We build machining centres, lease them out and pay for their repairs. Every feed axis needs an AC servo motor with a holding brake and an absolute encoder. It turns a feed screw through a belt or a coupling, starts and stops all day, and holds the slide when power fails. Coolant and oil splash it, in air of up to 40 °C.

The brake and the encoder wear out first. Our fitters must be able to change either with the motor still bolted to the machine. Any spare encoder must fit any motor without setting up the drive again.

The motor bolts to our 176 mm square seat, with a 114.3 mm pilot bore and four M12 screws on a 200 mm circle. Our pulley needs a plain 35 mm shaft whose end stands 79 mm from the seat. Our cables end in a four-pole MIL-DTL-5015 size 22 plug and two small bayonet plugs, of two and ten poles.

The maker is a motor works with its own foundry. Its die-casting press locks with 125 t, and it has no labour for placing coils by hand.

| Need | Target or limit |
|---|---|
| Output | 4.5 kW at 3,000 rpm; 3,500 rpm at most |
| Torque | 37.2 N m lasting at standstill, 122 N m peak |
| Supply | 200 V three-phase; brake 24 V DC |
| Brake, unpowered | holds 43 N m, also when worn |
| Load on the shaft's tip | 2,060 N sideways with 980 N of push |
| Bearing life under the side load | 20,000 h at 3,000 rpm |
| Length behind the seat | 305 mm |
| Outline | inside the 176 mm square, except the connectors and their seats |
| Mass | 35 kg |
| Protection | IP67, except where the shaft passes |
| Brake or encoder change | 30 minutes |
| Works cost | €700 at 3,000 a year |

---

**What the feed axis puts on the motor**

4.5 kW at 3,000 rpm is 14.3 N m. Standstill asks for more, 37.2 N m, so heat at stall sizes the winding, and the 122 N m peak sizes the magnetic circuit. The belt pulls 98.5 mm ahead of the front bearing's middle, and the bearings stand 149 mm apart. The front one therefore carries 2,060 × 247.5 / 149 = 3,420 N.

**Filling the square before using length**

From front to back come flange, stator frame, rear bracket, brake and encoder. The two pieces that wear thus come off at the back.

| Choice | Taken | Alternative | Why it loses |
|---|---|---|---|
| Stator core | 160 mm across, 110 long | 130 across, same proportions | needs 110 × (160/130)² = 167 mm; the motor is then 330 mm long |
| Winding | one coil on each of 12 teeth | coils spread over several slots | each spans a pole, about 50 mm, and crosses its neighbours; that takes hand work or an inserting machine |
| Frame | aluminium, 2.4 kg | cast iron, same section | weighs 6.3 kg and conducts heat only about a quarter as well |
| Front bearing | 6309 | 6209, C = 35.1 kN | lasts 6,000 h |
| Brake disc | 56 mm mean radius | 40 mm | needs 43 / (2 × 0.28 × 0.040) = 1,920 N of spring, more than even the large magnet pulls when worn |

**Torque without hand winding**

The yoke is lanced behind each slot up to a 0.6 mm hinge, and right through at one seam. The bonded core is rolled open, a flyer winds each free tooth, and the core is closed again. Each coil has 50 turns of 1.25 mm wire, and four in parallel make a phase.

I estimate 1.08 N m per ampere at stall and 1.02 at the peak, so 34 A and 120 A. At stall each wire carries 8.6 A, or 7 A/mm². The copper then gives off 12 × 8.6² × 0.28 Ω = 250 W, most of it through the frame.

So the frame is shrunk on, with 0.25 mm of interference. At least 0.06 mm is left at 100 °C. The 6.5 mm wall then presses with 69,000 × 0.06/160 × 6.5/80 = 2.1 MPa. At a friction of 0.1 that holds about 900 N m, against 122.

Twelve teeth and eight poles cog every 15°. Two rows of straight magnets, 7.5° apart, cancel most of it. The cost aim decides this: skewed magnets cost more, while one rotor sheet, turned over, serves both rows. At 3,500 rpm an 86 g magnet pulls outward with about 600 N, which is 0.3 MPa on its bond. An aramid band backs this up.

**A steel shaft in an aluminium house**

With C = 55.3 kN, the front bearing lasts (55.3/3.42)³ million turns, or 23,000 h. The push, less 300 N of preload, is only 0.2 of the side load and does not shorten this. At its 35 mm root the C45 shaft sees 37 MPa of bending. Tripled for the sharp step there, that is 110 MPa, against the roughly 250 MPa that C45 bears in endless reversal.

An aluminium seat would open by about 0.08 mm round the hot front bearing, so this sits in a steel cup. The rear 6207 floats under a wave washer, and an O-ring keeps its outer ring from creeping.

The hot flange opens as much round the cup, which is then held by its screws' friction alone. Four M4 would hold about 4 × 4,000 × 0.15 = 2,400 N against 3,420 N, and under full belt pull the cup could shift by about 0.04 mm. Twelve hold 12 × 4,000 × 0.1 = 4,800 N even at the frame's friction of 0.1. Their 48,000 N would bend the cup's 2.5 mm lip with 48,000/(π × 94) × 3 × 6/2.5² = 470 MPa, past the 355 MPa of its steel. So they clamp the cup flat on the flange, and the lip stands 0.1 mm clear of the bearing, which is bonded in instead. Over 7,000 mm², a bond of only 1 MPa holds 7,000 N, against 680 N of push.

**A brake that holds when worn and lifts when hot**

Six springs of 236 N press the armature on a lined disc: 2 × 0.40 × 1,416 × 0.056 = 63 N m. When the gap has worn from 0.25 to 0.4 mm, the springs give 1,370 N. Even at a friction of 0.28 that holds 43 N m. I estimate that the hot coil, at 21.6 V, pulls 2,350 N over the new gap and 1,700 N over the worn one. Shims on three spacers reset the gap.

**Any encoder on any motor**

The slot in the shaft's end lies square to the keyway that sets the magnets. Each encoder stores its own slot's angle as zero. Fitting it half a turn round shifts it by two whole electrical periods, which changes nothing for the drive. Only the axis's home position has to be set again. A PEEK slider joins the two slots and takes up misalignment.

**Casting within 125 t**

The housing's cross covers 27,000 mm². At 60 MPa of casting pressure it needs 165 t, beyond the press. The three large shields are therefore gravity die-cast, and only the small housings go on the press. The frame has one section throughout, so the cost aim makes it a sawn extrusion and saves a fourth large casting die.

| Pieces | Material | Process |
|---|---|---|
| Front flange, rear bracket, brake cover | A356 | gravity die-cast, turned |
| Frame | 6063-T6 | extruded, bored |
| Terminal box, encoder base and cap | A380 | die-cast, machined |
| Stator and rotor sheets | M400-50A | stamped, bonded |
| Slot liners | PET | folded film |
| Insulators, ring carrier | PBT-GF30 | moulded |
| Bus rings | copper | rolled flat wire |
| Shaft, brake hub | C45 | turned; shaft ground, hub hobbed |
| Bearing retainer | S355 | turned |
| Magnet body | S235 | turned, pole face ground |
| Armature, brake plate | S235 | laser-cut, ground |
| Balance rings, brake disc | 304 | laser-cut; bored or broached |
| Spacers, coupling hub, spindle | 303 | turned |
| Coupling slider | PEEK | moulded |
| Brake springs | spring steel | coiled |
| Encoder board | FR4 | etched, placed |
| Box gasket, lead bush | NBR | die-cut, moulded |

Bearings, seals, magnets, wire, linings, connectors and screws are bought.

**Keeping coolant out**

There is no fan. O-rings seal every spigot, gaskets seal the box and receptacles, and bonded washers seal the three brake screws that reach the inside. The shaft seal is FKM, as its lip rubs at π × 0.045 × 3,500/60 = 8.2 m/s beside a bearing that reaches 105 °C.

**Leads**

Three 10 AWG leads run from the potted rings through a rubber bush into the terminal box. Their slack lets the receptacle be lifted 25 mm to reach its snap-in pins. The brake's pigtail and the encoder's harness each unplug inside their own housing.

**Assembly, and changing what wears**

1. Drop the wound stator into the frame at 150 °C.
2. Guide in the rotor, already carrying the flange, and bolt the flange.
3. Fit the rear bracket, then the brake hub.
4. Put 24 V on the brake so that its disc floats, and slide it on in its cover.
5. Fit the encoder, then the terminal box.

To change an encoder, undo four M4 screws. For the brake in its cover, undo four M8 more. Two screws of its own keep the bracket and rear bearing in place meanwhile. Nothing then holds a hanging slide, so the machine needs a locking pin or prop for it, which stays in until the new brake holds.

**Check against the brief**

| Target | Verdict |
|---|---|
| 4.5 kW, 3,500 rpm | to be tested: the windings already generate 1.08 × 314/√3 = 196 V at 3,000 rpm, so the drive has almost no voltage in hand and must weaken the field above that, and even there while the magnets are cold; the buyer has still to say whether the drive can, and if not, the coils need fewer turns |
| 37.2 and 122 N m | to be tested, with the heat at stall in air of 40 °C |
| 200 V and 24 V supply | designed for; brake release when hot to be tested |
| Brake 43 N m | to be tested: 43 N m by calculation at 0.4 mm gap and 0.28 friction, with nothing to spare; if it holds less, the springs must be stronger, for which the magnet has about 330 N left over the worn gap |
| Shaft loads, 20,000 h | met by calculation: 23,000 h, and the front bearing's cup holds 4,800 N against 3,420 N; this seat and grease life at 105 °C to be tested |
| Seat, shaft and plugs | met: pilot 114.29 mm, four 13.5 mm holes on 200 mm, plain 35 mm shaft 79 mm out, receptacles of four, two and ten poles |
| Length 305 mm | met, 273 mm |
| Outline | met: 176 mm at the widest, with only connectors and their seats outside |
| Mass 35 kg | met by calculation, about 30 kg |
| IP67 | to be tested |
| Any encoder on any motor | met for the drive, as even 1° between slot and magnets is 4° electrical and costs 0.2% of the torque; the axis's home position is set again |
| 30-minute change | to be tested |
| €700 | not costed; the extruded frame, gravity dies and straight magnets serve it, but every piece must be priced before release |

Weak spots that remain:

- The braked shaft can rock by about 0.35°, from 0.1 mm in the spline and 0.15 mm at the spacers.
- Brake wear is taken up by hand, with shims.
- The encoder's board runs at up to 100 °C, so its chips must be rated for 125 °C, and its JST GH plug and socket, made for 85 °C, must give way to a hotter type. So must the JST PA pair beside the brake's coil, which has the same limit.
- The front bearing is bonded into its cup, so the two are changed together.
- The PET slot film limits the winding to about 130 °C, below what its wire allows. This stays open until the heat at stall is known; a hotter winding needs liners of class F film.

design.py (build123d, millimetres) builds the pieces and their assembly, and ends with product, the parts list, where each made piece names the folder of its shop programs. Its other words: bodies: what moves as one, the first standing still; joins: how the copies of a body hold; joints: a tree, each at 0 in the pose drawn; stops: copies that meet at the end of a range; springs: their two ends; cables: drawn only; order: each copy with the way it comes from, and how far; show: about six seconds of the product at work; stands: false if it is held, hung or bolted down; mounted: what a wall, door or bench holds; part_of: the larger machine; carries: the load of its use; yearly: how many are made in a year; spec: the ratings, loads, sizes and flows of such a product; drives: what moves each axis; tools: tool points with their payload; tolerances: datums, sizes and fits that matter, by piece. Part 1 of 3:

FILE: design.py
"""AC servo motor, 176 mm flange, 4.5 kW at 3,000 rpm, with holding brake and absolute encoder.

Round pieces are built about their own z, which becomes the shaft's axis. Their x points to the
far side and their y up; angles count from the far side over the top. Names that end in _X are
distances behind the mounting face.
"""
from functools import cache
from math import acos, cos, degrees, radians, sin, tan

from build123d import *


# ---- Housing section and screws
SQUARE, ARM_W, WAIST_D = 176, 113, 173
AXIS_Z = SQUARE / 2
ARM_R, NOTCH_R, CAST_NOTCH_R = 2, 2, 5
TIE_R, TIE_HOLE, TIE_ROOM, WINDOW_ROOM = 92.5, 9, 8.8, 8
TIE_ANGLES, BRACKET_ANGLES, FREE_ANGLES = (30, 120, 210, 300), (150, 330), (60, 240)
TIE_THREAD = 19.5
WASHER_BORE, WASHER_D, WASHER_T = 8.1, 14.8, 1.6  # DIN 128
M8_BONDED, BONDED_T = (8.7, 14), 1  # sealing washers of the screws that reach the inside
SPIGOT_D, SPIGOT_BORE, SPIGOT_H, RECESS_H = 164, 156, 6, 6.5
SLIP, BIG_SLIP = 0.05, 0.1  # play of pilots under and over 100 across
BIG_GROOVE = (160.8, 2.5, 1.2)  # O-ring groove: root diameter, width, land
SEAL_LEAD, SEAL_LEAD_ANGLE = 1.5, 20  # ISO 3601-2 lead-in of the bores that O-rings enter
DRAFT, CORE_DRAFT, LEAD, RIB_T, ROOT_R = 1.2, 2, 0.5, 4.5, 2
STOCK, SKIN = 1, 0.6  # left for machining on gravity and on pressure die castings
EDGE_BREAK = 0.3  # on the cut edges of flange, frame and cover; they are drawn sharp
SPOT_FACE, SPOT_FACE_H = 16, 0.5  # under the M8 washers
ARM_WALL, ARM_POCKET_FROM = 4, 34
PITCH = {2.5: 0.45, 3: 0.5, 4: 0.7, 5: 0.8, 8: 1.25}
TAP_DRILL = {2.5: 2.05, 3: 2.5, 4: 3.3, 5: 4.2, 8: 6.8}

# ---- Front flange: the 176 servo face, four M12 on a 200 circle and a pilot of 114.3 h7 (4 1/2 inch)
FLANGE_T, EAR_T, CORNER_D = 20, 18, 230
MOUNT_PCD, MOUNT_HOLE, MOUNT_SEAT, MOUNT_SEAT_H = 200, 13.5, 25, 0.3  # the seat takes an ISO 7089 washer
MOUNT_ANGLES = (45, 135, 225, 315)
HEAD_POCKET_H = 10.5
PILOT_D, PILOT_H = 114.29, 3
FLANGE_FLOOR, FLANGE_RIB_TOP, FRONT_BOSS_D = 5, 13, 118
SEAL_D, SEAL_W, SEAL_STOP_D, SEAL_STOP_T, FRONT_RELIEF_D = 65, 7, 60, 1.5, 90
RETAINER_X, RETAINER_D, RETAINER_T, RETAINER_CUP_D, RETAINER_LIP_T = 15, 128, 4, 106, 2.5  # a steel cup round the bearing
RETAINER_R, RETAINER_HOLE, RETAINER_LUG, RETAINER_THREAD = 60, 4.5, 12, 9.5
RETAINER_ANGLES = range(0, 360, 30)  # twelve screws hold the cup by friction when the hot flange opens round it
RETAINER_FIT = 0.014  # H7/k6: the cup centres the shaft in the flange's pilot
RETAINER_PLAY = 0.1  # the lip clears the bonded bearing, so that the screws clamp the retainer flat on its boss

# ---- Frame
FRAME_X, FRAME_L = FLANGE_T, 135
GROOVE_W, GROOVE_FIRST, GROOVE_PITCH, GROOVE_DEPTHS = 4.6, 12.5, 8, (0.8, 2.5, 5, 8)
SIDE_GROOVE_AT, SIDE_GROOVE_W, SIDE_GROOVE_H = 35.5, 9, 4
EYE_X, EYE_UP, EYE_THREAD, EYE_MOUTH = 54, 76, 14, 10.5
FRAME_BORE, FRAME_HOLE = 160, 158
FRAME_SWELL = 0.1  # the rear recess is bored under size, as the shrunk-in core opens it by 0.15
CORE_LUG_ANGLE, CORE_LUG_W, CORE_LUG_TO, CORE_LUG_PLAY = 150, 8, 81.1, 0.3  # two lugs clock the stator as it drops into the hot frame

# ---- Rear bracket and terminal box
BRACKET_X, BRACKET_L = FRAME_X + FRAME_L, 29.5
BRACKET_WALL, BRACKET_RIB_H, REAR_BOSS_D, REAR_BOSS_FROM, BRACKET_HOLE = 4.5, 4, 83, 3, 44
BOX_X, BOX_W, BOX_H, BOX_EDGE_R = 160, 44, 30.2, 2
FOOT_FROM, FOOT_TO, FOOT_W, FOOT_T, FOOT_FILLET = -4.5, 24, 82, 6.8, 3
FOOT_SCREWS = [(x, y) for x in (1, 19) for y in (-35.5, 35.5)]
FOOT_SEAT, FOOT_SEAT_T, FOOT_HOLE, FOOT_THREAD = 11, 6.5, 5.5, 11
BOX_ROOM, BOX_FLOOR, BOX_BOSS_D, BOX_CORES, BOX_CORE_D, BOX_CORE_H = 37, 3.5, 6.4, 34, 5, 19
WINDOW_W, WINDOW_FROM, BOX_GASKET_W = 32.6, -1.5, 50
GASKET_T, GASKET_GAP = 1, 0.8
LEAD_SLOT_AT, LEAD_SLOT_W, LEAD_SLOT_L = (11.5, -5), 11, 19
BUSH_WALL, BUSH_L, BUSH_FIT, BUSH_RIM, BUSH_RIM_H = 1.5, 11, 0.4, 1, 1.2
EARTH_AT, EARTH_ANGLE, EARTH_WASHER = (7, 9), 150, (4.3, 8, 0.5)
TAG_T, TAG_REACH, TAG_H = 1, 6.5, 7  # ring terminal

# ---- Brake cover
COVER_X, COVER_L, COVER_PAD_H = BRACKET_X + BRACKET_L, 43.5, 7
COVER_SEAT, COVER_WINDOW_L = 32, 13
WINDOW_DRAFT = 3  # the die's halves shut on each other in the windows
BRAKE_SCREW_R, BRAKE_SCREW_ANGLES, BRAKE_BOSS_D, BRAKE_BOSS_H = 70, (30, 150, 270), 18, 3
BRAKE_PLUG_X, BRAKE_PLUG_Y, BRAKE_PAD, BRAKE_PAD_UP = 207, 42.5, 26, 88.8
COVER_WALL, COVER_BORE, COVER_PILOT_H, BRAKE_PORT = 5, 161.5, 3, 16
COVER_DISH_D = 58  # leaves a thick ring under the encoder's seat, through which the riser feeds its corners
COVER_FLOOR = COVER_L - COVER_WALL - COVER_PILOT_H

# ---- Encoder housing
ENCODER_X = COVER_X + COVER_L + COVER_PAD_H
ENCODER_W, ENCODER_CORNER_D, BASE_T, BASE_PARTING = 83, 101, 9, 7.5
ENCODER_SCREW_R, BASE_ANGLES, CAP_ANGLES = 45, (45, 135, 225, 315), (56, 146, 236, 326)
CAP_X, CAP_D, CAP_L, CAP_FLANGE_T, CAP_EDGE_R, CAP_NOTCH, CAP_PAD_W = ENCODER_X + BASE_T, 80, 29, 7, 1.5, 8.4, 24
ENCODER_PLUG_X, CAP_PAD_UP = 261.5, 41.2
BASE_HOLE, BASE_THREAD, CAP_HOLE, CAP_THREAD = 4.5, 8.2, 3.4, 6
BASE_PILOT_D, BASE_PILOT_BORE, BASE_PILOT_H, PILOT_GROOVE = 50, 42, 6, (47.7, 2, 1.2)
LIP_D, LIP_BORE, LIP_GROOVE, BASE_WALL = 74, 67, (71.7, 2, 1.2), 3
BASE_BOSS_D, BASE_SHOULDER_D, BASE_SHOULDER_T = 30, 19, 2
POST_R, POST_D, POST_TOP, POST_ANGLES, POST_THREAD = 28.5, 6, 20.8, (0, 120, 240), 7.5
CAP_BORE, CAP_WALL, CAP_FLAT = 72.8, 3, 34.3

# ---- Receptacles: MIL-DTL-5015 shell 22 with a 1 3/8-18 UNEF thread, and two CM10 bayonets
POWER_FLANGE, POWER_FLANGE_T, POWER_HOLES, POWER_H = 41, 3, 31.75, 22
POWER_THREAD_D, POWER_THREAD_PITCH, POWER_NECK_D, POWER_BORE = 34.9, 1.41, 33, 30.4
PIN_D, PIN_SPACING, PIN_TOP = 3.6, 9.8, 18
POWER_BACK_D, POWER_BACK_L, BARREL_D, BARREL_END, POWER_THREAD, INSERT_FIT = 31, 8, 5.4, 9, 7.5, 0.04
SMALL_FLANGE, SMALL_FLANGE_T, SMALL_HOLES, SMALL_D, SMALL_BORE, SMALL_H = 23, 1.6, 18, 15, 12.4, 9
SMALL_BACK_D, SMALL_BACK_L, SMALL_PORT, SMALL_CUP_END, SMALL_THREAD = 12, 4.5, 13, 7, 4.5
SMALL_GASKET_T, SMALL_GASKET_GAP = 0.8, 0.65

# ---- Bearings: bore, outside, width, inner ring's outside, outer ring's inside
# The shaft loads put 3,420 N on the front bearing: with C = 55.3 kN it lasts 23,000 h at 3,000 rpm.
# All four run at up to 105 C, and are filled with polyurea grease.
FRONT_BEARING, FRONT_BEARING_X = (45, 100, 25, 62.2, 86.7), 7  # 6309
REAR_BEARING, REAR_BEARING_X = (35, 72, 17, 46.9, 62.7), 160  # 6207
SMALL_BEARING = (8, 22, 7, 12.5, 19)  # 608
BEARING_GRIP, FLOAT_PLAY, GLUE_GAP, BALL_SHARE, WAVE_T, WAVE_BORE = 0.012, 0.02, 0.02, 0.29, 0.8, 62
WAVES, PRELOAD_WAVES = 4, 3  # of the rear bearing's wave washer and of the encoder's
CREEP_GROOVE = (75.2, 2.5, 9)  # an O-ring keeps the floating outer ring from creeping in its warm seat
COLLAR_X = FRONT_BEARING_X + FRONT_BEARING[2]
FRONT_BOSS_X, RETAINER_LIP_X = RETAINER_X, COLLAR_X + RETAINER_PLAY
WAVE_X = REAR_BEARING_X + REAR_BEARING[2]
WAVE_H = COVER_X - BRACKET_WALL - WAVE_X

# ---- Stator: 12 teeth, one coil on each
STACK_X, SHEET_T, SHEETS = 38.5, 0.5, 220
STACK_L = SHEETS * SHEET_T
PACKETS = 10  # each core is stacked from this many packets
TEETH, STATOR_BORE = 12, 111.8
SHRINK_FIT = 0.25  # the frame goes on at 150 C, and at 100 C still grips by 0.06 to 0.1
TOOTH_W, SLOT_FROM, SLOT_TO, SLOT_MOUTH, SLOT_R = 16.5, 57.7, 70.5, 4, 0.5
SLOT_BACK = 71.7  # a flat across each slot's back keeps the yoke from saturating at its hinge
HINGE_T, HINGE_HOLE, LANCE_W, SEAM_ANGLE, SEAM_HOLE = 0.6, 1, 0.02, 285, 2.5  # the core opens between its teeth for winding
PEG_AT, PEG_HOLE, PEG_L = 74, (2, 4), 3
LINER_T, LINER_R, LINER_LAP, LINER_PLAY, LINER_OUT = 0.2, 0.2, 4, 0.05, 2
LINER_L, COIL_INSET = STACK_L + 2 * LINER_OUT, LINER_T + 2 * LINER_PLAY
SADDLE_H, SADDLE_R, CHEEK_T, CHEEK_H, CHEEK_WIDTHS = 4.5, 2.5, 1.8, 14.5, (25, 33)
COIL_BUILD, COIL_BEVEL, WIRE_D = (6.3, 9.2, 5.3), 1.1, 1.25  # seven nested layers have 52 places for the 50 turns
TAIL_RADII, PHASE_TAIL_ANGLE, STAR_TAIL_ANGLE = (59, 63, 67, 71), 5, -13  # U, V, W, star
BAR_T, BAR_H, BAR_SWEEP, BAR_START = 1.6, 5, 356, 284
BAR_EDGE_R = 0.6  # of the flat wire's edges, and of the roots of the grooves that it lies in
CARRIER_FLOOR, CARRIER_WALL, CARRIER_HOLE, CARRIER_FUNNEL, RING_POTTING_T = 2, 1.2, 1.6, 3.4, 1.5
CARRIER_LUG, CARRIER_LUG_R, CARRIER_LUG_ANGLES = (1.6, 4.7, 8), 58, (45, 135, 225, 315)
FLAG_ANGLES, FLAG_SIZE, FLAG_BARREL = (110, 76, 108), (1, 5, 4), (4.6, 8)  # terminals of U, V and W
CARRIER_X = STACK_X + STACK_L + CHEEK_H
BAR_RADII = [r + (WIRE_D + BAR_T) / 2 for r in TAIL_RADII]
BARS_TOP, FLAG_UP = CARRIER_FLOOR + BAR_H, RING_POTTING_T + FLAG_BARREL[0] / 2

# ---- Rotor: 8 poles in two rows, offset against cogging
SHAFT_D, SHAFT_OUT, SHAFT_CHAMFER = 35.005, 79, 1
SEAL_TRACK_X, SEAL_TRACK_D, COLLAR_D, CORE_SEAT_D, NECK_D = -4, 44.95, 54, 45, 34
POLES, CORE_D, ROW_OFFSET, RIDGE_W, RIDGE_H = 8, 96, 7.5, 1.8, 1.2
MAGNET_T, MAGNET_EDGE, MAGNET_SPAN, WRAP_T = 7, 2.7, 42.4, 0.2
KEY_W, KEY_H, KEYWAY_H, TONGUE_H, KEY_L = 8, 7, 4, 3.5, 18  # DIN 6885
BALANCE_D, BALANCE_T, BALANCE_FIT, BALANCE_HOLE, BALANCE_HOLE_R = 85, 4, 0.06, 6, 35
FRONT_CLIP, REAR_CLIP = (42.5, 1.75, 4.7), (26.6, 1.5, 3.2)  # DIN 471: groove, thickness, back
CLIP_PLAY, CENTRE_D = 0.1, 6

# ---- Brake
HUB_X, HUB_L, HUB_BORE, MODULE, SPLINES, BACKLASH = 186, 20, 28, 2, 26, 0.1
HUB_TEETH_L, HUB_CONE_L, HUB_NOSE_D, POINT_D, POINT_R, POINT_FROM = 9.5, 4, 44, 8, 26.2, 4.7  # cone and pointed teeth find the disc
YOKE_D, YOKE_BORE, YOKE_L = 156, 60, 21
COIL_GROOVE, COIL_GROOVE_H, POTTING_T, LEAD_WAY = (44, 63), 14, 1, (6.1, 8)
AIR_GAP, ARMATURE_T, PLATE_T, PLATE_D, PLATE_BORE, GRIND = 0.25, 7.8, 4.8, 153, 64, 0.1
DISC_D, DISC_T, LINING_BORE, LINING_T = 124, 2, 100, 1
SPACER_R, SPACER_ANGLES, SPACER_HOLE, SPACER_BORE, SPACER_PLAY = 68, (90, 210, 330), 10, 5.3, 0.15
SHIM = (5, 10, 0.5)  # picked from 0.1 to 1 to set the air gap, and changed for a thinner one when it has worn to 0.4
SPRING_R, SPRING_ANGLES, SPRING_POCKET, SPRING_POCKET_H = 70.5, range(15, 360, 60), 12, 17
SPRING_D, SPRING_WIRE, SPRING_COILS, SPRING_FREE = 11, 2, 4.5, 22  # 236 N each
YOKE_THREAD, SPACER_THREAD, PLATE_HOLE, PLATE_SINK = 13, 11, 5.5, 11.3
BRAKE_SOCKET, BRAKE_SOCKET_UP, BRAKE_SOCKET_PITCH = (6, 7.7, 5.3), 58.5, 2  # JST PA
SPLINE_R, TOOTH_T = MODULE * SPLINES / 2, MODULE * radians(90)
HUB_KEYWAY_TO = HUB_BORE / 2 + KEY_H - KEYWAY_H + 0.3
YOKE_X = COVER_X + COVER_L - COVER_WALL - YOKE_L
ARMATURE_X = YOKE_X - AIR_GAP - ARMATURE_T
DISC_X = ARMATURE_X - LINING_T - DISC_T
SHIM_X = DISC_X - LINING_T
SPACER_X = SHIM_X + SHIM[2]

# ---- Coupling and encoder works
JAW_D, JAW_L, JAW_BORE, JAW_FIT, JAW_COLLAR = 22, 12, 7, 0.03, (11, 2.5)
JAW_SLOT, JAW_SLOT_H, JAW_MOUTH_H, JAW_MOUTH_ANGLE, SHAFT_MOUTH = 4, 6, 2.75, 30, 5
SLIDER_T, SLIDER_PLAY, SLIDER_BORE, SLIDER_NOSE = 3, 0.25, 9, (0.75, 1.5)
SLIDER_GRIP, SLIDER_SLIT = 0.08, 1.4  # a slot bears on its split tongue 3 from the root, with 22 N: no backlash, and 9 N slide it
SUPPORT_WASHER, PRELOAD_WAVE, PRELOAD_H = (16, 21.9, 1.5), (16, 21.7, 0.25), 1  # 30 N push the outer rings apart
TABLE_D, TABLE_T, TABLE_GAP, TABLE_TOP, NOSE_D, NOSE_H = 24, 2, 1, 17, 12, 1.5
CODE_D, CODE_T, TURN_MAGNET, TURN_MAGNET_SINK = 48, 1, (6, 3), 3
BOARD_D, BOARD_T, BOARD_HOLE = 66, 1.6, 2.7
SOCKET_AT, SOCKET_SIZE, SOCKET_PITCH, PLUG_L = 15, (13.2, 4.1, 4.2), 1.25, 3  # JST GH
LATCH_SHARE, LATCH_L, LATCH_H = 0.3, 1.4, 0.4
SEAT_FROM, SEAT_TO = BASE_SHOULDER_T - BASE_PILOT_H, TABLE_TOP - TABLE_T - TABLE_GAP
STUB_END = SEAT_FROM - JAW_L + JAW_SLOT_H
PRELOAD_X = ENCODER_X + SEAT_FROM + SMALL_BEARING[2] + SUPPORT_WASHER[2]
SLIDER_X = ENCODER_X + SEAT_FROM - JAW_L - SLIDER_PLAY - SLIDER_T
SHAFT_END = SLIDER_X - SLIDER_PLAY


# ================================================================ Sketches and features that recur
OVER = Rot(180, 0, 0)
ABOVE, BELOW = (Align.CENTER, Align.CENTER, Align.MIN), (Align.CENTER, Align.CENTER, Align.MAX)


def polar(radius, angle):
    return radius * cos(radians(angle)), radius * sin(radians(angle))


def around(radius, angles, z=0):
    """Places on a circle, each with its x pointing outward."""
    return [Pos(*polar(radius, a), z) * Rot(0, 0, a) for a in angles]


def lean(height, angle=CORE_DRAFT):
    return height * tan(radians(angle))


def outline(*corners, plane=Plane.XY):
    """A polygon; a third number rounds that corner."""
    with BuildSketch(plane) as shape:
        Polygon(*[c[:2] for c in corners], align=None)
        for x, y, radius in (c for c in corners if len(c) == 3):
            fillet(shape.vertices().sort_by_distance((x, y, 0))[0], radius)
    return shape.sketch


def section(*corners):
    """Half the section of a round piece, as (radius, z)."""
    return outline(*corners, plane=Plane.XZ)


def ring(bore, outside, z0, z1):
    return section((bore / 2, z0), (outside / 2, z0), (outside / 2, z1), (bore / 2, z1))


def drafted(sketch, z0, z1, angle=DRAFT):
    """The sketch drawn from z0 to z1, narrowing as it goes."""
    prisms = [Solid.extrude(f, (0, 0, abs(z1 - z0))) for f in sketch.faces()]
    solids = [p.draft(p.faces().filter_by(Plane.XY, reverse=True), Plane.XY, angle) for p in prisms]
    return [(s if z1 > z0 else s.mirror(Plane.XY)).moved(Pos(0, 0, z0)) for s in solids]


def cored(sketch, z0, z1, radius=ROOT_R, angle=CORE_DRAFT):
    """Drafted pockets from z0 down to a rounded floor at z1."""
    return [s.fillet(radius, s.faces().sort_by(Axis.Z, reverse=z1 > z0)[0].edges()) for s in drafted(sketch, z0, z1, angle)]


def pad(length, width, radius, x=0, y=0):
    with BuildSketch() as shape:
        with Locations((x, y)):
            RectangleRounded(length, width, radius)
    return shape.sketch


def cone(diameter, z0, z1, angle=CORE_DRAFT):
    """A boss or core pin that has this diameter at z0 and narrows toward z1."""
    with BuildPart() as pin:
        revolve(section((0, z0), (diameter / 2, z0), (diameter / 2 - lean(abs(z1 - z0), angle), z1), (0, z1)), Axis.Z)
    return pin.part


def drill_depth(size, depth):
    return depth + 1.6 * PITCH[size]


def tapped(size, depth):
    """A blind tapped hole down from z = 0, with its drilled end."""
    core, end = TAP_DRILL[size] / 2, drill_depth(size, depth)
    with BuildPart() as hole:
        revolve(section((0, 1), (size / 2, 1), (size / 2, -depth), (core, -depth), (core, -end), (0, -end - core * tan(radians(20)))), Axis.Z)
    return hole.part


def spigot(diameter, z, height, groove):
    """From a joint face at z out along a spigot with its O-ring groove; a negative height points forward."""
    r, way, (root, width, land) = (diameter - (BIG_SLIP if diameter > 100 else SLIP)) / 2, 1 if height > 0 else -1, groove
    return [(r, z), (r, z + way * land), (root / 2, z + way * land), (root / 2, z + way * (land + width)),
            (r, z + way * (land + width)), (r, z + height - way * LEAD), (r - LEAD, z + height)]


def recess(diameter, z, depth):
    """From a joint face at z down a bore with a lead-in; a negative depth goes forward."""
    way = 1 if depth > 0 else -1
    return [(diameter / 2 + LEAD, z), (diameter / 2, z + way * LEAD), (diameter / 2, z + depth)]


def seal_recess(diameter, z, depth):
    """The same with the long, flat lead-in that an O-ring needs."""
    way = 1 if depth > 0 else -1
    return [(diameter / 2 + lean(SEAL_LEAD, SEAL_LEAD_ANGLE), z), (diameter / 2, z + way * SEAL_LEAD), (diameter / 2, z + depth)]


@cache
def housing_outline(notch_radius):
    """The cross of the housing; its hollow corners let a key reach the mounting screws."""
    with BuildSketch() as shape:
        RectangleRounded(SQUARE, ARM_W, ARM_R)
        RectangleRounded(ARM_W, SQUARE, ARM_R)
        Circle(WAIST_D / 2)
        fillet([v for v in shape.vertices() if abs(Vector(v).length - WAIST_D / 2) < 0.01], notch_radius)
    return shape.sketch


@cache
def encoder_outline():
    with BuildSketch() as shape:
        Rectangle(ENCODER_W, ENCODER_W)
        Circle(ENCODER_CORNER_D / 2, mode=Mode.INTERSECT)
    return shape.sketch


def in_arm(sketch, angle):
    """A sketch drawn for the arm at 30 degrees, moved to the arm at this angle."""
    if angle % 90 == 30:
        return sketch.rotate(Axis.Z, angle - 30)
    return sketch.mirror(Plane.XZ).rotate(Axis.Z, angle + 30)


def head_room(angle, corner, room=TIE_ROOM):
    """Room for a housing screw's head, open to the side, or to the whole corner of its arm."""
    x, y = polar(TIE_R, 30)
    far = SQUARE / 2 + 10
    top = [(far, ARM_W / 2 + 5), (x - room, ARM_W / 2 + 5)] if corner else [(far, y + room), (x - room, y + room, TIE_ROOM - 1)]
    return in_arm(outline((x - room, y - room, TIE_ROOM - 1), (far, y - room), *top), angle)


def arm_pocket(angle):
    """Cores out an arm that carries no screw."""
    with BuildSketch() as shape:
        with Locations((SQUARE / 2 - ARM_WALL, ARM_W / 2 - ARM_WALL)):
            Rectangle(30, ARM_W / 2 - ARM_WALL - ARM_POCKET_FROM, align=Align.MAX)
        Circle(SPIGOT_D / 2 + ARM_WALL - 1, mode=Mode.SUBTRACT)
        fillet(shape.vertices(), 3)
    return in_arm(shape.sketch, angle)


def bays(inner, outer, ribs, lugs=()):
    """The openings between a shield's ribs."""
    with BuildSketch() as shape:
        Circle(outer)
        Circle(inner, mode=Mode.SUBTRACT)
        with PolarLocations(0, ribs):
            Rectangle(2 * outer, RIB_T, align=(Align.MIN, Align.CENTER), mode=Mode.SUBTRACT)
        for lug in lugs:
            with Locations(lug):
                Circle(RETAINER_LUG / 2, mode=Mode.SUBTRACT)
        fillet(shape.vertices(), ROOT_R + 1)
    return shape.sketch


def notch(radius, width, angle):
    """A round-ended slot that opens outward from this radius."""
    with BuildSketch() as shape:
        with Locations(*around(radius + width, [angle])):
            SlotCenterToCenter(2 * width, width)
    return shape.sketch


def on_top(up, x, z):
    """A place on the upper side of a housing piece, its z pointing up."""
    return Plane((x, up, z), x_dir=(0, 0, 1), z_dir=(0, 1, 0)).location


def corners(spacing):
    return [(x * spacing / 2, y * spacing / 2) for x in (-1, 1) for y in (-1, 1)]


# ================================================================ Housing
@cache
def flange_blank():
    with BuildSketch() as shape:
        Rectangle(SQUARE, SQUARE)
        Circle(CORNER_D / 2, mode=Mode.INTERSECT)
    return drafted(shape.sketch, FLANGE_T + STOCK, -STOCK)[0]


@cache
def cast_front_flange():
    rear, front, boss_top, rim_top = FLANGE_T + STOCK, -PILOT_H - STOCK, FRONT_BOSS_X + STOCK, FLANGE_T + SPIGOT_H + STOCK
    seat, seal, stop = RETAINER_CUP_D / 2 - STOCK, SEAL_D / 2 - STOCK, SEAL_W - PILOT_H - STOCK
    inner, outer = FRONT_BOSS_D / 2 + lean(boss_top - FLANGE_RIB_TOP), SPIGOT_BORE / 2 - lean(rim_top - FLANGE_RIB_TOP)
    with BuildPart() as flange:
        add(flange_blank())
        with BuildSketch(Plane.XY.offset(EAR_T)):  # the ears lie lower than the frame's seat
            with Locations(*corners(SQUARE + ARM_W / 2)):
                Rectangle(SQUARE - ARM_W / 2, SQUARE - ARM_W / 2)
            add(housing_outline(NOTCH_R), mode=Mode.SUBTRACT)
        extrude(amount=FLANGE_T, mode=Mode.SUBTRACT)
        add(cone(PILOT_D + 2.4 * STOCK, 0, front))
        add(cone(SPIGOT_D + 2.5 * STOCK, FLANGE_T, rim_top))
        revolve(section((SPIGOT_BORE / 2, rim_top), (0, rim_top), (0, boss_top), (FRONT_BOSS_D / 2, boss_top),  # room for the coils
                        (inner, FLANGE_RIB_TOP), (outer, FLANGE_RIB_TOP)), Axis.Z, mode=Mode.SUBTRACT)
        add(cored(bays(inner, outer, len(RETAINER_ANGLES), around(RETAINER_R, RETAINER_ANGLES)), FLANGE_RIB_TOP, FLANGE_FLOOR), mode=Mode.SUBTRACT)
        with Locations(*around(RETAINER_R, RETAINER_ANGLES)):
            add(cone(RETAINER_LUG, FLANGE_RIB_TOP, boss_top))
        revolve(section((0, front), (seal, front), (seal - lean(SEAL_W), stop, 1.5), (SEAL_STOP_D / 2 - STOCK, stop),
                        (SEAL_STOP_D / 2 - STOCK, FRONT_BEARING_X + STOCK), (seat - lean(FRONT_BOSS_X - FRONT_BEARING_X), FRONT_BEARING_X + STOCK, 1.5),
                        (seat, boss_top), (0, boss_top)), Axis.Z, mode=Mode.SUBTRACT)
        for angle in TIE_ANGLES:
            add(drafted(head_room(angle, False), -STOCK, HEAD_POCKET_H - SPOT_FACE_H, CORE_DRAFT), mode=Mode.SUBTRACT)
        for angle in BRACKET_ANGLES + FREE_ANGLES:
            add(cored(arm_pocket(angle), rear, FLANGE_FLOOR, 1.5), mode=Mode.SUBTRACT)
        with Locations(*around(TIE_R, TIE_ANGLES)):
            add(cone(TIE_HOLE + 2 * lean(rear - HEAD_POCKET_H), rear, HEAD_POCKET_H - SPOT_FACE_H), mode=Mode.SUBTRACT)
        with Locations(*around(MOUNT_PCD / 2, MOUNT_ANGLES)):
            add(cone(MOUNT_HOLE - 2 * STOCK, EAR_T, -STOCK), mode=Mode.SUBTRACT)
    return flange.part


def make_front_flange():
    far, stop, top = CORNER_D, SEAL_W - PILOT_H, FLANGE_T + SPIGOT_H
    with BuildPart() as flange:
        add(cast_front_flange())
        revolve(section((far, 0), (PILOT_D / 2, 0), (PILOT_D / 2, LEAD - PILOT_H), (PILOT_D / 2 - LEAD, -PILOT_H),  # face, pilot and seats
                        *recess(SEAL_D, -PILOT_H, SEAL_W), (SEAL_STOP_D / 2, stop), (SEAL_STOP_D / 2, stop + SEAL_STOP_T),
                        (FRONT_RELIEF_D / 2, stop + SEAL_STOP_T), (FRONT_RELIEF_D / 2, FRONT_BEARING_X),
                        *recess(RETAINER_CUP_D, FRONT_BOSS_X, FRONT_BEARING_X - FRONT_BOSS_X)[::-1], (SPIGOT_BORE / 2 - 5, FRONT_BOSS_X),
                        (SPIGOT_BORE / 2 - 5, top), *spigot(SPIGOT_D, FLANGE_T, SPIGOT_H, BIG_GROOVE)[::-1], (far, FLANGE_T),
                        (far, 2 * FLANGE_T), (0, 2 * FLANGE_T), (0, -FLANGE_T), (far, -FLANGE_T)), Axis.Z, mode=Mode.SUBTRACT)
        with Locations(*around(MOUNT_PCD / 2, MOUNT_ANGLES, EAR_T)):
            CounterBoreHole(MOUNT_HOLE / 2, MOUNT_SEAT / 2, MOUNT_SEAT_H)
        with Locations(*around(RETAINER_R, RETAINER_ANGLES, FRONT_BOSS_X)):
            add(tapped(4, RETAINER_THREAD), mode=Mode.SUBTRACT)
        with Locations(*around(TIE_R, TIE_ANGLES, HEAD_POCKET_H)):
            Cylinder(SPOT_FACE / 2, HEAD_POCKET_H, align=BELOW, mode=Mode.SUBTRACT)
    return flange.part


@cache
def frame_profile():
    with BuildSketch() as profile:
        add(housing_outline(NOTCH_R))
        for k, depth in enumerate(GROOVE_DEPTHS):  # the same grooves underneath
            with GridLocations(2 * (GROOVE_FIRST + k * GROOVE_PITCH), SQUARE, 2, 2):
                RectangleRounded(GROOVE_W, 2 * depth, 0.6, mode=Mode.SUBTRACT)
        with GridLocations(SQUARE, 2 * SIDE_GROOVE_AT, 2, 2):
            RectangleRounded(2 * SIDE_GROOVE_H, SIDE_GROOVE_W, 1, mode=Mode.SUBTRACT)
        lips = [v for v in profile.vertices() if max(abs(v.X), abs(v.Y)) > SQUARE / 2 - 0.01 and GROOVE_FIRST + GROOVE_W < min(abs(v.X), abs(v.Y)) < ARM_W / 2 - 5]
        fillet(lips, 0.6)
        Circle(FRAME_HOLE / 2, mode=Mode.SUBTRACT)
        RectangleRounded(2 * (CORE_LUG_TO + CORE_LUG_PLAY), CORE_LUG_W + CORE_LUG_PLAY, 0.5, rotation=CORE_LUG_ANGLE, mode=Mode.SUBTRACT)
    return profile.sketch


def make_frame():
    with BuildPart() as frame:
        extrude(frame_profile(), FRAME_L, dir=(0, 0, 1))
        revolve(section((0, 0), *seal_recess(SPIGOT_D, 0, RECESS_H), (0, RECESS_H)), Axis.Z, mode=Mode.SUBTRACT)
        revolve(section((0, FRAME_L), *seal_recess(SPIGOT_D - FRAME_SWELL, FRAME_L, -RECESS_H),  # stator seat
                        *recess(FRAME_BORE, FRAME_L - RECESS_H, STACK_X - BRACKET_X + RECESS_H), (0, STACK_X - FRAME_X)), Axis.Z, mode=Mode.SUBTRACT)
        with Locations(*around(TIE_R, TIE_ANGLES + BRACKET_ANGLES, FRAME_L), *[p * OVER for p in around(TIE_R, TIE_ANGLES)]):
            add(tapped(8, TIE_THREAD), mode=Mode.SUBTRACT)
        with Locations(*[Plane((side * ARM_W / 2, EYE_UP, EYE_X - FRAME_X), z_dir=(side, 0, 0)) for side in (-1, 1)]):  # lifting eyes
            add(tapped(8, EYE_THREAD), mode=Mode.SUBTRACT)
            Cone(0, EYE_MOUTH / 2, EYE_MOUTH / 2, align=BELOW, mode=Mode.SUBTRACT)
    return frame.part


@cache
def cast_rear_bracket():
    rear, wall, mouth = BRACKET_L + STOCK, BRACKET_L - BRACKET_WALL, -SPIGOT_H - STOCK
    boss, seat, rim_top = REAR_BOSS_FROM - STOCK, REAR_BEARING[1] / 2 - STOCK, rear + SPIGOT_H
    rib = wall - BRACKET_RIB_H
    inner, outer = REAR_BOSS_D / 2 + lean(rib - boss), SPIGOT_BORE / 2 + 1 - lean(rib - mouth)
    with BuildPart() as bracket:
        add(drafted(housing_outline(CAST_NOTCH_R), rear, -STOCK))
        add(drafted(pad(FOOT_W + 2, 10, 1, 0, SQUARE / 2 - 4 + STOCK - 0.3), rear, -STOCK))  # seat of the terminal box
        add(cone(SPIGOT_D + 2.5 * STOCK, 0, mouth))
        add(cone(SPIGOT_D + 2.5 * STOCK, BRACKET_L, rim_top))
        revolve(section((0, mouth), (SPIGOT_BORE / 2 + 1, mouth), (outer, rib), (inner, rib), (REAR_BOSS_D / 2, boss), (seat, boss),
                        (seat - lean(wall - boss, 1.5), wall - STOCK, 1.5), (BRACKET_HOLE / 2 + 0.3, wall - STOCK), (BRACKET_HOLE / 2, BRACKET_L),
                        (SPIGOT_BORE / 2 - lean(SPIGOT_H, 5), BRACKET_L, 1.5), (SPIGOT_BORE / 2, rim_top), (0, rim_top)), Axis.Z, mode=Mode.SUBTRACT)
        add(cored(bays(inner, outer, 6), rib, wall), mode=Mode.SUBTRACT)
        with Locations(*around(TIE_R, TIE_ANGLES + BRACKET_ANGLES + FREE_ANGLES[:1])):
            add(cone(TIE_HOLE + 2 * lean(rear + STOCK, DRAFT), rear, -STOCK, DRAFT), mode=Mode.SUBTRACT)
        add(cored(arm_pocket(FREE_ANGLES[1]), rear, ARM_WALL, 1.5), mode=Mode.SUBTRACT)
    return bracket.part


def lead_slot(wider=0):
    with BuildSketch() as slot:
        SlotOverall(LEAD_SLOT_L + wider, LEAD_SLOT_W + wider, rotation=90)
    return slot.sketch


def make_rear_bracket():
    far, wall, top = CORNER_D, BRACKET_L - BRACKET_WALL, BRACKET_L + SPIGOT_H
    with BuildPart() as bracket:
        add(cast_rear_bracket())
        revolve(section((far, 0), *spigot(SPIGOT_D, 0, -SPIGOT_H, BIG_GROOVE), (SPIGOT_BORE / 2 - 5, -SPIGOT_H), (SPIGOT_BORE / 2 - 5, REAR_BOSS_FROM),
                        *recess(REAR_BEARING[1] + FLOAT_PLAY, REAR_BOSS_FROM, wall - REAR_BOSS_FROM), (0, wall), (0, -10), (far, -10)), Axis.Z, mode=Mode.SUBTRACT)
        revolve(section((far, BRACKET_L), *spigot(SPIGOT_D, BRACKET_L, SPIGOT_H, BIG_GROOVE), (0, top), (0, top + 5), (far, top + 5)), Axis.Z, mode=Mode.SUBTRACT)
        root, width, land = CREEP_GROOVE
        revolve(ring(0, root, REAR_BOSS_FROM + land, REAR_BOSS_FROM + land + width), Axis.Z, mode=Mode.SUBTRACT)
        split(bisect_by=Plane((0, SQUARE / 2, 0), z_dir=(0, -1, 0)))
        with Locations(on_top(SQUARE / 2, 0, BOX_X - BRACKET_X)):
            with Locations(*FOOT_SCREWS):
                add(tapped(5, FOOT_THREAD), mode=Mode.SUBTRACT)
            with Locations(EARTH_AT):
                Hole(2, 13)
        for wider, depth in ((0, 13), (2 * BUSH_RIM, BUSH_RIM_H)):  # way of the phase leads and seat of their bush
            with BuildSketch(Plane(on_top(SQUARE / 2, 0, BOX_X - BRACKET_X))):
                with Locations(LEAD_SLOT_AT):
                    add(lead_slot(wider))
            extrude(amount=-depth, mode=Mode.SUBTRACT)
    return bracket.part


def box_room():
    with BuildSketch() as room:
        Rectangle(BOX_ROOM, BOX_ROOM)
        with Locations(*corners(BOX_ROOM)):  # bosses of the receptacle's screws
            Rectangle(BOX_BOSS_D / 2, BOX_BOSS_D / 2, mode=Mode.SUBTRACT)
        with Locations(*corners(POWER_HOLES)):
            Circle(BOX_BOSS_D / 2, mode=Mode.SUBTRACT)
        fillet([v for v in room.vertices() if max(abs(v.X), abs(v.Y)) > BOX_ROOM / 2 - 0.01], 1.4)
    return room.sketch


def box_window():
    with BuildSketch() as window:
        RegularPolygon(WINDOW_W / 2, 8, major_radius=False, rotation=22.5)
        split(bisect_by=Plane.YZ.offset(WINDOW_FROM))
        fillet(window.vertices(), 1.5)
    return window.sketch


@cache
def cast_terminal_box():
    """Built upright, about the receptacle's axis, with x toward the encoder."""
    middle, length = (FOOT_FROM + FOOT_TO) / 2, FOOT_TO - FOOT_FROM
    with BuildPart() as box:
        add(drafted(pad(BOX_W, BOX_W, BOX_EDGE_R), -SKIN, BOX_H + SKIN, 1))
        add(drafted(pad(length, FOOT_W, 1, middle), -SKIN, FOOT_T, CORE_DRAFT))
        side = BOX_W / 2 - lean(FOOT_T + SKIN, 1)
        for way in (-1, 1):  # blends between the feet and the box
            with BuildSketch(Plane.YZ.offset(FOOT_FROM + SKIN)):
                Polygon((way * (side - 1), FOOT_T - 1), (way * (side + FOOT_FILLET), FOOT_T - 1), (way * (side + FOOT_FILLET), FOOT_T),
                        (way * (side - 0.1), FOOT_T + FOOT_FILLET), (way * (side - 1), FOOT_T + FOOT_FILLET), align=None)
                with Locations((way * (side + FOOT_FILLET), FOOT_T + FOOT_FILLET)):
                    Circle(FOOT_FILLET, mode=Mode.SUBTRACT)
            extrude(amount=BOX_W / 2 - BOX_EDGE_R - FOOT_FROM - SKIN, dir=(1, 0, 0))
        add(drafted(box_room(), BOX_H + SKIN, BOX_FLOOR, CORE_DRAFT), mode=Mode.SUBTRACT)
        add(drafted(box_window(), BOX_FLOOR, -SKIN, 3), mode=Mode.SUBTRACT)
        with Locations((0, 0, GASKET_GAP - SKIN)):  # room for the gasket between the feet
            Box(2 * BOX_W, BOX_GASKET_W, 2, align=BELOW, mode=Mode.SUBTRACT)
        with Locations(*corners(BOX_CORES)):  # cores in the corners
            add(cone(BOX_CORE_D, -SKIN, BOX_CORE_H), mode=Mode.SUBTRACT)
        with Locations(*FOOT_SCREWS):
            add(cone(FOOT_HOLE + 2 * lean(FOOT_T + SKIN, 3), FOOT_T, -SKIN, 3), mode=Mode.SUBTRACT)
    return box.part


def make_terminal_box():
    with BuildPart() as box:
        add(cast_terminal_box())
        Box(2 * FOOT_W, 2 * FOOT_W, BOX_H, align=ABOVE, mode=Mode.INTERSECT)
        with Locations((0, 0, GASKET_GAP)):
            Box(2 * BOX_W, BOX_GASKET_W, 2, align=BELOW, mode=Mode.SUBTRACT)
        for x, y in FOOT_SCREWS:  # bare square seats bond the box to earth
            with BuildSketch(Plane.XY.offset(FOOT_SEAT_T)):
                with Locations((x + (2 if x > FOOT_TO / 2 else -2), y + (2 if y > 0 else -2))):
                    RectangleRounded(FOOT_SEAT + 4, FOOT_SEAT + 4, 3)
            extrude(amount=1, mode=Mode.SUBTRACT)
        with Locations(*[(x, y, BOX_H) for x, y in corners(POWER_HOLES)]):
            add(tapped(3, POWER_THREAD), mode=Mode.SUBTRACT)
    return box.part


def make_box_gasket():
    with BuildPart() as gasket:
        with BuildSketch():
            add(pad(FOOT_TO - FOOT_FROM + 0.5, BOX_GASKET_W - 1, 2, (FOOT_FROM + FOOT_TO - 0.5) / 2))
            add(box_window(), mode=Mode.SUBTRACT)
        extrude(amount=GASKET_T)
    return gasket.part


def make_lead_bush():
    with BuildPart() as bush:
        add(drafted(lead_slot(BUSH_FIT), 0, -BUSH_L, 0.6))
        add(drafted(lead_slot(2 * BUSH_RIM - 0.2), 0, -BUSH_RIM_H))
        add(drafted(lead_slot(BUSH_FIT - 2 * BUSH_WALL), 0, -BUSH_L, 0.6), mode=Mode.SUBTRACT)
    return bush.part


def brake_port():
    """The way from the brake's receptacle down into the cover."""
    return cone(BRAKE_PORT, STOCK, -29, 1.2).moved(on_top(BRAKE_PAD_UP, BRAKE_PLUG_Y, BRAKE_PLUG_X - COVER_X))


def cover_window(angle):
    return drafted(head_room(angle, True, WINDOW_ROOM), -STOCK, COVER_WINDOW_L, WINDOW_DRAFT)[0]


def cover_room():
    """The back wall is cast thick, as it feeds the rim; the brake's seat is then bored out of it."""
    top, mouth = COVER_L + COVER_PAD_H + STOCK, SPIGOT_D / 2 - STOCK
    with BuildPart() as room:
        revolve(section((0, -STOCK), (mouth, -STOCK), (COVER_BORE / 2, RECESS_H),
                        (COVER_BORE / 2 - lean(COVER_FLOOR - RECESS_H), COVER_FLOOR, 1.5),
                        (COVER_DISH_D / 2, COVER_FLOOR), (COVER_DISH_D / 2 - 1, COVER_L + 2, 1.5), (BASE_PILOT_D / 2 - STOCK, COVER_L + 2),
                        (BASE_PILOT_D / 2 - STOCK - 0.3, top), (0, top)), Axis.Z)
    return room.part


@cache
def cast_brake_cover():
    wall, top = COVER_L - COVER_WALL, COVER_L + COVER_PAD_H + STOCK
    with BuildPart() as cover:
        add(drafted(housing_outline(CAST_NOTCH_R), -STOCK, COVER_L, 1))
        add(drafted(encoder_outline(), COVER_L, top, CORE_DRAFT))
        with Locations(*around(BRAKE_SCREW_R, BRAKE_SCREW_ANGLES)):
            add(cone(BRAKE_BOSS_D, COVER_L, COVER_L + BRAKE_BOSS_H + STOCK, 5))
        with Locations(on_top(BRAKE_PAD_UP, BRAKE_PLUG_Y, BRAKE_PLUG_X - COVER_X)):
            add(drafted(pad(BRAKE_PAD + 0.4, BRAKE_PAD + 0.4, 2.5), -2.4, STOCK, 5))
        add(cover_room(), mode=Mode.SUBTRACT)
        for angle in TIE_ANGLES:
            add(drafted(head_room(angle, True), COVER_L, COVER_SEAT + SPOT_FACE_H, CORE_DRAFT), mode=Mode.SUBTRACT)
        for angle in BRACKET_ANGLES:  # windows over the bracket's screws
            add(cover_window(angle), mode=Mode.SUBTRACT)
        add(cored(arm_pocket(FREE_ANGLES[1]), -STOCK, COVER_SEAT, 1.5), mode=Mode.SUBTRACT)
        with Locations(*around(TIE_R, TIE_ANGLES)):
            add(cone(TIE_HOLE + 2 * lean(COVER_SEAT + STOCK, DRAFT), -STOCK, COVER_SEAT + SPOT_FACE_H, DRAFT), mode=Mode.SUBTRACT)
        with Locations(*around(TIE_R - 0.5, BRACKET_ANGLES)):
            add(cone(TIE_HOLE, COVER_WINDOW_L, wall), mode=Mode.SUBTRACT)
        with Locations(*around(BRAKE_SCREW_R, BRAKE_SCREW_ANGLES)):
            add(cone(TIE_HOLE - 2 * STOCK, COVER_FLOOR, COVER_L + BRAKE_BOSS_H + STOCK), mode=Mode.SUBTRACT)
        add(brake_port(), mode=Mode.SUBTRACT)
    return cover.part


def make_brake_cover():
    far, wall, top = CORNER_D, COVER_L - COVER_WALL, COVER_L + COVER_PAD_H
    with BuildPart() as cover:
        add(cast_brake_cover())
        revolve(section((far, 0), *seal_recess(SPIGOT_D, 0, RECESS_H), (YOKE_D / 2 + LEAD, RECESS_H), *recess(YOKE_D, wall - COVER_PILOT_H, COVER_PILOT_H),
                        (BASE_PILOT_D / 2, wall), *seal_recess(BASE_PILOT_D, top, -2)[::-1], (far, top), (far, top + 5), (0, top + 5), (0, -5), (far, -5)),
                Axis.Z, mode=Mode.SUBTRACT)
        with Locations(*around(ENCODER_SCREW_R, BASE_ANGLES, top)):
            add(tapped(4, BASE_THREAD), mode=Mode.SUBTRACT)
        with Locations(*around(TIE_R, TIE_ANGLES, COVER_SEAT)):
            Cylinder(SPOT_FACE / 2, COVER_L, align=ABOVE, mode=Mode.SUBTRACT)
        with Locations(*around(BRAKE_SCREW_R, BRAKE_SCREW_ANGLES, COVER_L + BRAKE_BOSS_H)):
            Cylinder(BRAKE_BOSS_D / 2 + 1, 2 * STOCK, align=ABOVE, mode=Mode.SUBTRACT)
            Hole(TIE_HOLE / 2, BRAKE_BOSS_H + COVER_WALL)
        split(bisect_by=Plane((0, BRAKE_PAD_UP, 0), z_dir=(0, -1, 0)))
        with Locations(on_top(BRAKE_PAD_UP, BRAKE_PLUG_Y, BRAKE_PLUG_X - COVER_X)):
            with Locations(*corners(SMALL_HOLES)):
                add(tapped(2.5, SMALL_THREAD), mode=Mode.SUBTRACT)
    return cover.part


def base_bays():
    """Four pockets that leave a wall, ribs and the screws' bosses."""
    wall, screw, cap = ENCODER_W / 2 - BASE_WALL, polar(ENCODER_SCREW_R, BASE_ANGLES[0])[0] - 5.3, Vector(polar(ENCODER_SCREW_R, CAP_ANGLES[0])) - (3.4, 3.4)
    with BuildSketch() as bay:
        add(outline((wall, 1.5, 1.5), (wall, screw, 1.5), (screw, screw, 4), (screw, cap.Y, 1.5), (cap.X, cap.Y, 2), (cap.X, wall, 1.5), (1.5, wall, 1.5), (1.5, 1.5)))
        Circle(BASE_PILOT_D / 2 + SKIN, mode=Mode.SUBTRACT)
        fillet(bay.vertices().sort_by_distance((0, 0, 0))[:2], 1.5)
    return [bay.sketch.rotate(Axis.Z, k * 90) for k in range(4)]


@cache
def cast_encoder_base():
    front, rear, boss_top = -BASE_PILOT_H - SKIN, BASE_T + SPIGOT_H + SKIN, SEAT_TO
    seat, hole, under = SMALL_BEARING[1] / 2 - SKIN / 2, BASE_SHOULDER_D / 2, BASE_T - BASE_WALL
    with BuildPart() as base:
        add(drafted(encoder_outline(), BASE_PARTING, -SKIN, CORE_DRAFT))
        add(drafted(encoder_outline(), BASE_PARTING, BASE_T + SKIN, 5))
        add(cone(BASE_PILOT_D + 2 * SKIN, 0, front))
        add(cone(LIP_D + 2 * SKIN, BASE_T, rear))
        revolve(section((BASE_PILOT_BORE / 2, front), (BASE_PILOT_BORE / 2 - 0.5, under, 1), (BASE_BOSS_D / 2 + 0.1, under, 1),
                        (BASE_BOSS_D / 2 - 0.4, front)), Axis.Z, mode=Mode.SUBTRACT)
        revolve(section((0, front), (hole + 0.2, front), (hole, SEAT_FROM + SKIN), (seat - lean(SEAT_TO - SEAT_FROM, 1.5), SEAT_FROM + SKIN),
                        (seat, boss_top), (BASE_BOSS_D / 2, boss_top), (BASE_BOSS_D / 2 + 0.3, BASE_T, 1),
                        (LIP_BORE / 2 - 0.3, BASE_T, 0.8), (LIP_BORE / 2, rear), (0, rear)), Axis.Z, mode=Mode.SUBTRACT)
        with Locations(*around(POST_R, POST_ANGLES)):  # posts for the board
            add(cone(POST_D + 0.4, BASE_T - 1, POST_TOP + SKIN))
        for bay in base_bays():
            add(cored(bay, -SKIN, under, 0.8, 3), mode=Mode.SUBTRACT)
        with Locations(*around(ENCODER_SCREW_R, BASE_ANGLES)):
            add(cone(BASE_HOLE + 2 * lean(BASE_T + 2 * SKIN), BASE_T + SKIN, -SKIN), mode=Mode.SUBTRACT)
    return base.part

def make_encoder_base():
    far, top = ENCODER_CORNER_D, BASE_T + SPIGOT_H
    with BuildPart() as base:
        add(cast_encoder_base())
        revolve(section((far, 0), *spigot(BASE_PILOT_D, 0, -BASE_PILOT_H, PILOT_GROOVE), (0, -BASE_PILOT_H), (0, -10), (far, -10)), Axis.Z, mode=Mode.SUBTRACT)
        revolve(section((far, BASE_T), *spigot(LIP_D, BASE_T, SPIGOT_H, LIP_GROOVE), (LIP_BORE / 2 - 0.4, top), (LIP_BORE / 2 - 0.4, POST_TOP),
                        (BASE_BOSS_D / 2, POST_TOP), (BASE_BOSS_D / 2, SEAT_TO),
                        *recess(SMALL_BEARING[1] + GLUE_GAP, SEAT_TO, SEAT_FROM - SEAT_TO), (0, SEAT_FROM), (0, 30), (far, 30)), Axis.Z, mode=Mode.SUBTRACT)
        with Locations(*around(ENCODER_SCREW_R, CAP_ANGLES, BASE_T)):
            add(tapped(3, CAP_THREAD), mode=Mode.SUBTRACT)
        with Locations(*around(POST_R, POST_ANGLES, POST_TOP)):
            add(tapped(2.5, POST_THREAD), mode=Mode.SUBTRACT)
    return base.part


@cache
def cast_encoder_cap():
    end, mouth = CAP_L - CAP_WALL, LIP_D / 2 - SKIN / 2
    with BuildPart() as room:
        revolve(section((0, -SKIN), (mouth, -SKIN), (mouth - 0.3, RECESS_H - SKIN), (CAP_BORE / 2 - 0.2, RECESS_H - SKIN),
                        (CAP_BORE / 2 - 0.2 - lean(end - RECESS_H), end, 1.5), (0, end)), Axis.Z)
        extrude(outline((CAP_FLAT + lean(end), -SKIN), (CAP_D, -SKIN), (CAP_D, end), (CAP_FLAT, end), plane=Plane.YZ), CAP_D, both=True, mode=Mode.SUBTRACT)
    with BuildPart() as cap:
        add(drafted(encoder_outline(), -SKIN, CAP_FLANGE_T, CORE_DRAFT))
        revolve(section((0, CAP_FLANGE_T), (CAP_D / 2, CAP_FLANGE_T), (CAP_D / 2 - lean(CAP_L - CAP_FLANGE_T, 1.5), CAP_L, CAP_EDGE_R), (0, CAP_L)), Axis.Z)
        add(drafted(pad(CAP_PAD_W + 1.2, 12, 1, 0, CAP_PAD_UP + 1.1 - 6), -SKIN, CAP_L))  # seat of the receptacle
        add(room.part, mode=Mode.SUBTRACT)
        for angle in BASE_ANGLES:  # notches round the base's screws
            add(drafted(notch(ENCODER_SCREW_R, CAP_NOTCH, angle), CAP_FLANGE_T, -SKIN, CORE_DRAFT), mode=Mode.SUBTRACT)
        with Locations(*around(ENCODER_SCREW_R, CAP_ANGLES)):
            add(cone(CAP_HOLE + 2 * lean(CAP_FLANGE_T + SKIN), -SKIN, CAP_FLANGE_T), mode=Mode.SUBTRACT)
    return cap.part


def make_encoder_cap():
    far = ENCODER_CORNER_D
    with BuildPart() as cap:
        add(cast_encoder_cap())
        revolve(section((far, 0), *seal_recess(LIP_D, 0, RECESS_H), (0, RECESS_H), (0, -5), (far, -5)), Axis.Z, mode=Mode.SUBTRACT)
        split(bisect_by=Plane((0, CAP_PAD_UP, 0), z_dir=(0, -1, 0)))
        with Locations(on_top(CAP_PAD_UP, 0, ENCODER_PLUG_X - CAP_X)):
            Hole(SMALL_PORT / 2, 10)
            with Locations(*corners(SMALL_HOLES)):
                add(tapped(2.5, SMALL_THREAD), mode=Mode.SUBTRACT)
    return cap.part


def retainer_outline():
    """(radius, z) of its outside from the nose to the lip; z counts from the mounting face."""
    nose, cup, flange, end = FRONT_BEARING_X + LEAD, (RETAINER_CUP_D + RETAINER_FIT) / 2, RETAINER_D / 2, RETAINER_LIP_X + RETAINER_LIP_T
    return [(cup - LEAD, nose), (cup, nose + LEAD), (cup, RETAINER_X), (flange, RETAINER_X), (flange, RETAINER_X + RETAINER_T),
            (cup, RETAINER_X + RETAINER_T), (cup, end - LEAD), (cup - LEAD, end)]


def make_bearing_retainer():
    """Seats the front bearing in steel; its lip backs up the bearing's bond."""
    outside, lip = retainer_outline(), FRONT_RELIEF_D / 2
    nose, end = outside[0][1], outside[-1][1]
    with BuildPart() as retainer:
        revolve(section(*outside, (lip, end), (lip, RETAINER_LIP_X), *recess(FRONT_BEARING[1], nose, RETAINER_LIP_X - nose)[::-1]), Axis.Z)
        with Locations(*around(RETAINER_R, RETAINER_ANGLES, RETAINER_X)):
            Hole(RETAINER_HOLE / 2)
    return retainer.part


# ================================================================ Stator
def slot_edge(radius, inset):
    """The point at this x that lies inset from the middle of the slot above a tooth along x."""
    half = radians(180 / TEETH)
    return radius, radius * tan(half) - inset / cos(half)


def slot_back(inset, aside):
    """Half the flat at that slot's back, inset from the yoke: where it starts, and where it ends aside of the slot's middle."""
    half, x, back = radians(180 / TEETH), SLOT_TO - inset, SLOT_BACK - inset
    return [(x, (back - x * cos(half)) / sin(half)), slot_edge(back * cos(half) + aside * sin(half), aside)]


def slot_corners():
    """A slot along x, from its mouth round its back."""
    def turn(corner):
        return (*tuple(Vector(corner).rotate(Axis.Z, -180 / TEETH))[:2], SLOT_R)

    flank = (slot_edge(SLOT_FROM, SLOT_MOUTH / 2), (SLOT_FROM, TOOTH_W / 2), (SLOT_TO, TOOTH_W / 2), slot_back(0, 0)[0])
    side = [(STATOR_BORE / 2 - 2, -SLOT_MOUTH / 2), *map(turn, flank)]
    return side + [(c[0], -c[1], *c[2:]) for c in side[::-1]]


def core_joints():
    """Radius, angle and size of the hole at which each lance ends; the seam's hole notches the rim."""
    rim, angles = (FRAME_BORE + SHRINK_FIT) / 2, [(k + 0.5) * 360 / TEETH for k in range(TEETH)]
    return [(rim, a, SEAM_HOLE) if a == SEAM_ANGLE else (rim - HINGE_T - HINGE_HOLE / 2, a, HINGE_HOLE) for a in angles]


def make_stator_lamination():
    """Twelve teeth on a chain: the yoke is lanced behind each slot up to a thin hinge at the rim, and right through at the seam.
    The bonded core is rolled open, so that a flyer lays each coil on a free tooth, and is closed again before the frame goes on."""
    with BuildPart() as sheet:
        with BuildSketch():
            Circle((FRAME_BORE + SHRINK_FIT) / 2)
            RectangleRounded(2 * CORE_LUG_TO, CORE_LUG_W, 0.5, rotation=CORE_LUG_ANGLE)
            Circle(STATOR_BORE / 2, mode=Mode.SUBTRACT)
            with PolarLocations(0, TEETH, start_angle=180 / TEETH):
                add(outline(*slot_corners()), mode=Mode.SUBTRACT)
            with PolarLocations(PEG_AT, TEETH):
                Rectangle(*PEG_HOLE, mode=Mode.SUBTRACT)
            for radius, angle, hole in core_joints():
                with Locations(*around(radius, [angle])):
                    Circle(hole / 2, mode=Mode.SUBTRACT)
                    Rectangle(FRAME_BORE / 2 - SLOT_TO, LANCE_W, align=(Align.MAX, Align.CENTER), mode=Mode.SUBTRACT)
        extrude(amount=SHEET_T)
    return sheet.part


def liner_path(inset):
    """Round one coil side: from the lip, under the tooth's tip, along tooth and yoke, to the flap that tucks in behind the lip."""
    inner, outer, side, tucked = SLOT_FROM + inset, SLOT_TO - inset, TOOTH_W / 2 + inset, inset + LINER_T + LINER_PLAY
    return [slot_edge(SLOT_FROM + LINER_LAP, inset), slot_edge(inner, inset), (inner, side), (outer, side), *slot_back(inset, tucked), slot_edge(SLOT_FROM + 1, tucked)]


def make_slot_liner():
    """Wraps a coil side all round, against the core and against the next phase; lip and flap are folded shut after winding."""
    def skin(inset, radius):
        first, *bends, last = liner_path(inset)
        return [first, *[(*c, radius) for c in bends], last]

    with BuildPart() as liner:
        extrude(outline(*skin(LINER_PLAY, LINER_R + LINER_T), *skin(LINER_PLAY + LINER_T, LINER_R)[::-1]), LINER_L, dir=(0, 0, 1))
    return liner.part


def saddle_pocket():
    return drafted(pad(SLOT_TO - SLOT_FROM - 1, TOOTH_W - 2 * CHEEK_T - 1, 1, (SLOT_FROM + SLOT_TO) / 2), 0, SADDLE_H - CHEEK_T, 3)


def make_tooth_insulator():
    """Stands on a tooth's end at z = 0, the tooth along x."""
    inner, outer = SLOT_FROM - CHEEK_T / 2, SLOT_TO + CHEEK_T / 2
    with BuildPart() as insulator:
        for x, width in zip((inner, outer), CHEEK_WIDTHS):
            add(drafted(outline(*[(x + u, v * width / CHEEK_T) for u, v in (corners(CHEEK_T)[k] for k in (0, 2, 3, 1))]), 0, CHEEK_H, 0.6))
        fillet(insulator.faces().group_by(Axis.Z)[-1].edges().filter_by(Axis.X), 6)
        extrude(outline((-TOOTH_W / 2, 0), (TOOTH_W / 2, 0), (TOOTH_W / 2 - 0.1, SADDLE_H, SADDLE_R), (0.1 - TOOTH_W / 2, SADDLE_H, SADDLE_R),
                        plane=Plane.YZ.offset(inner)), outer - inner, dir=(1, 0, 0))
        add(saddle_pocket(), mode=Mode.SUBTRACT)
        add(drafted(pad(PEG_AT + 2.3 - outer, 8, 1, (PEG_AT + 2.3 + outer) / 2), 0, CHEEK_T, CORE_DRAFT))
        add(drafted(pad(PEG_HOLE[0] - 2 * SLIP, PEG_HOLE[1] - 2 * SLIP, 0.4, PEG_AT), 0, -PEG_L, 1))
    return insulator.part
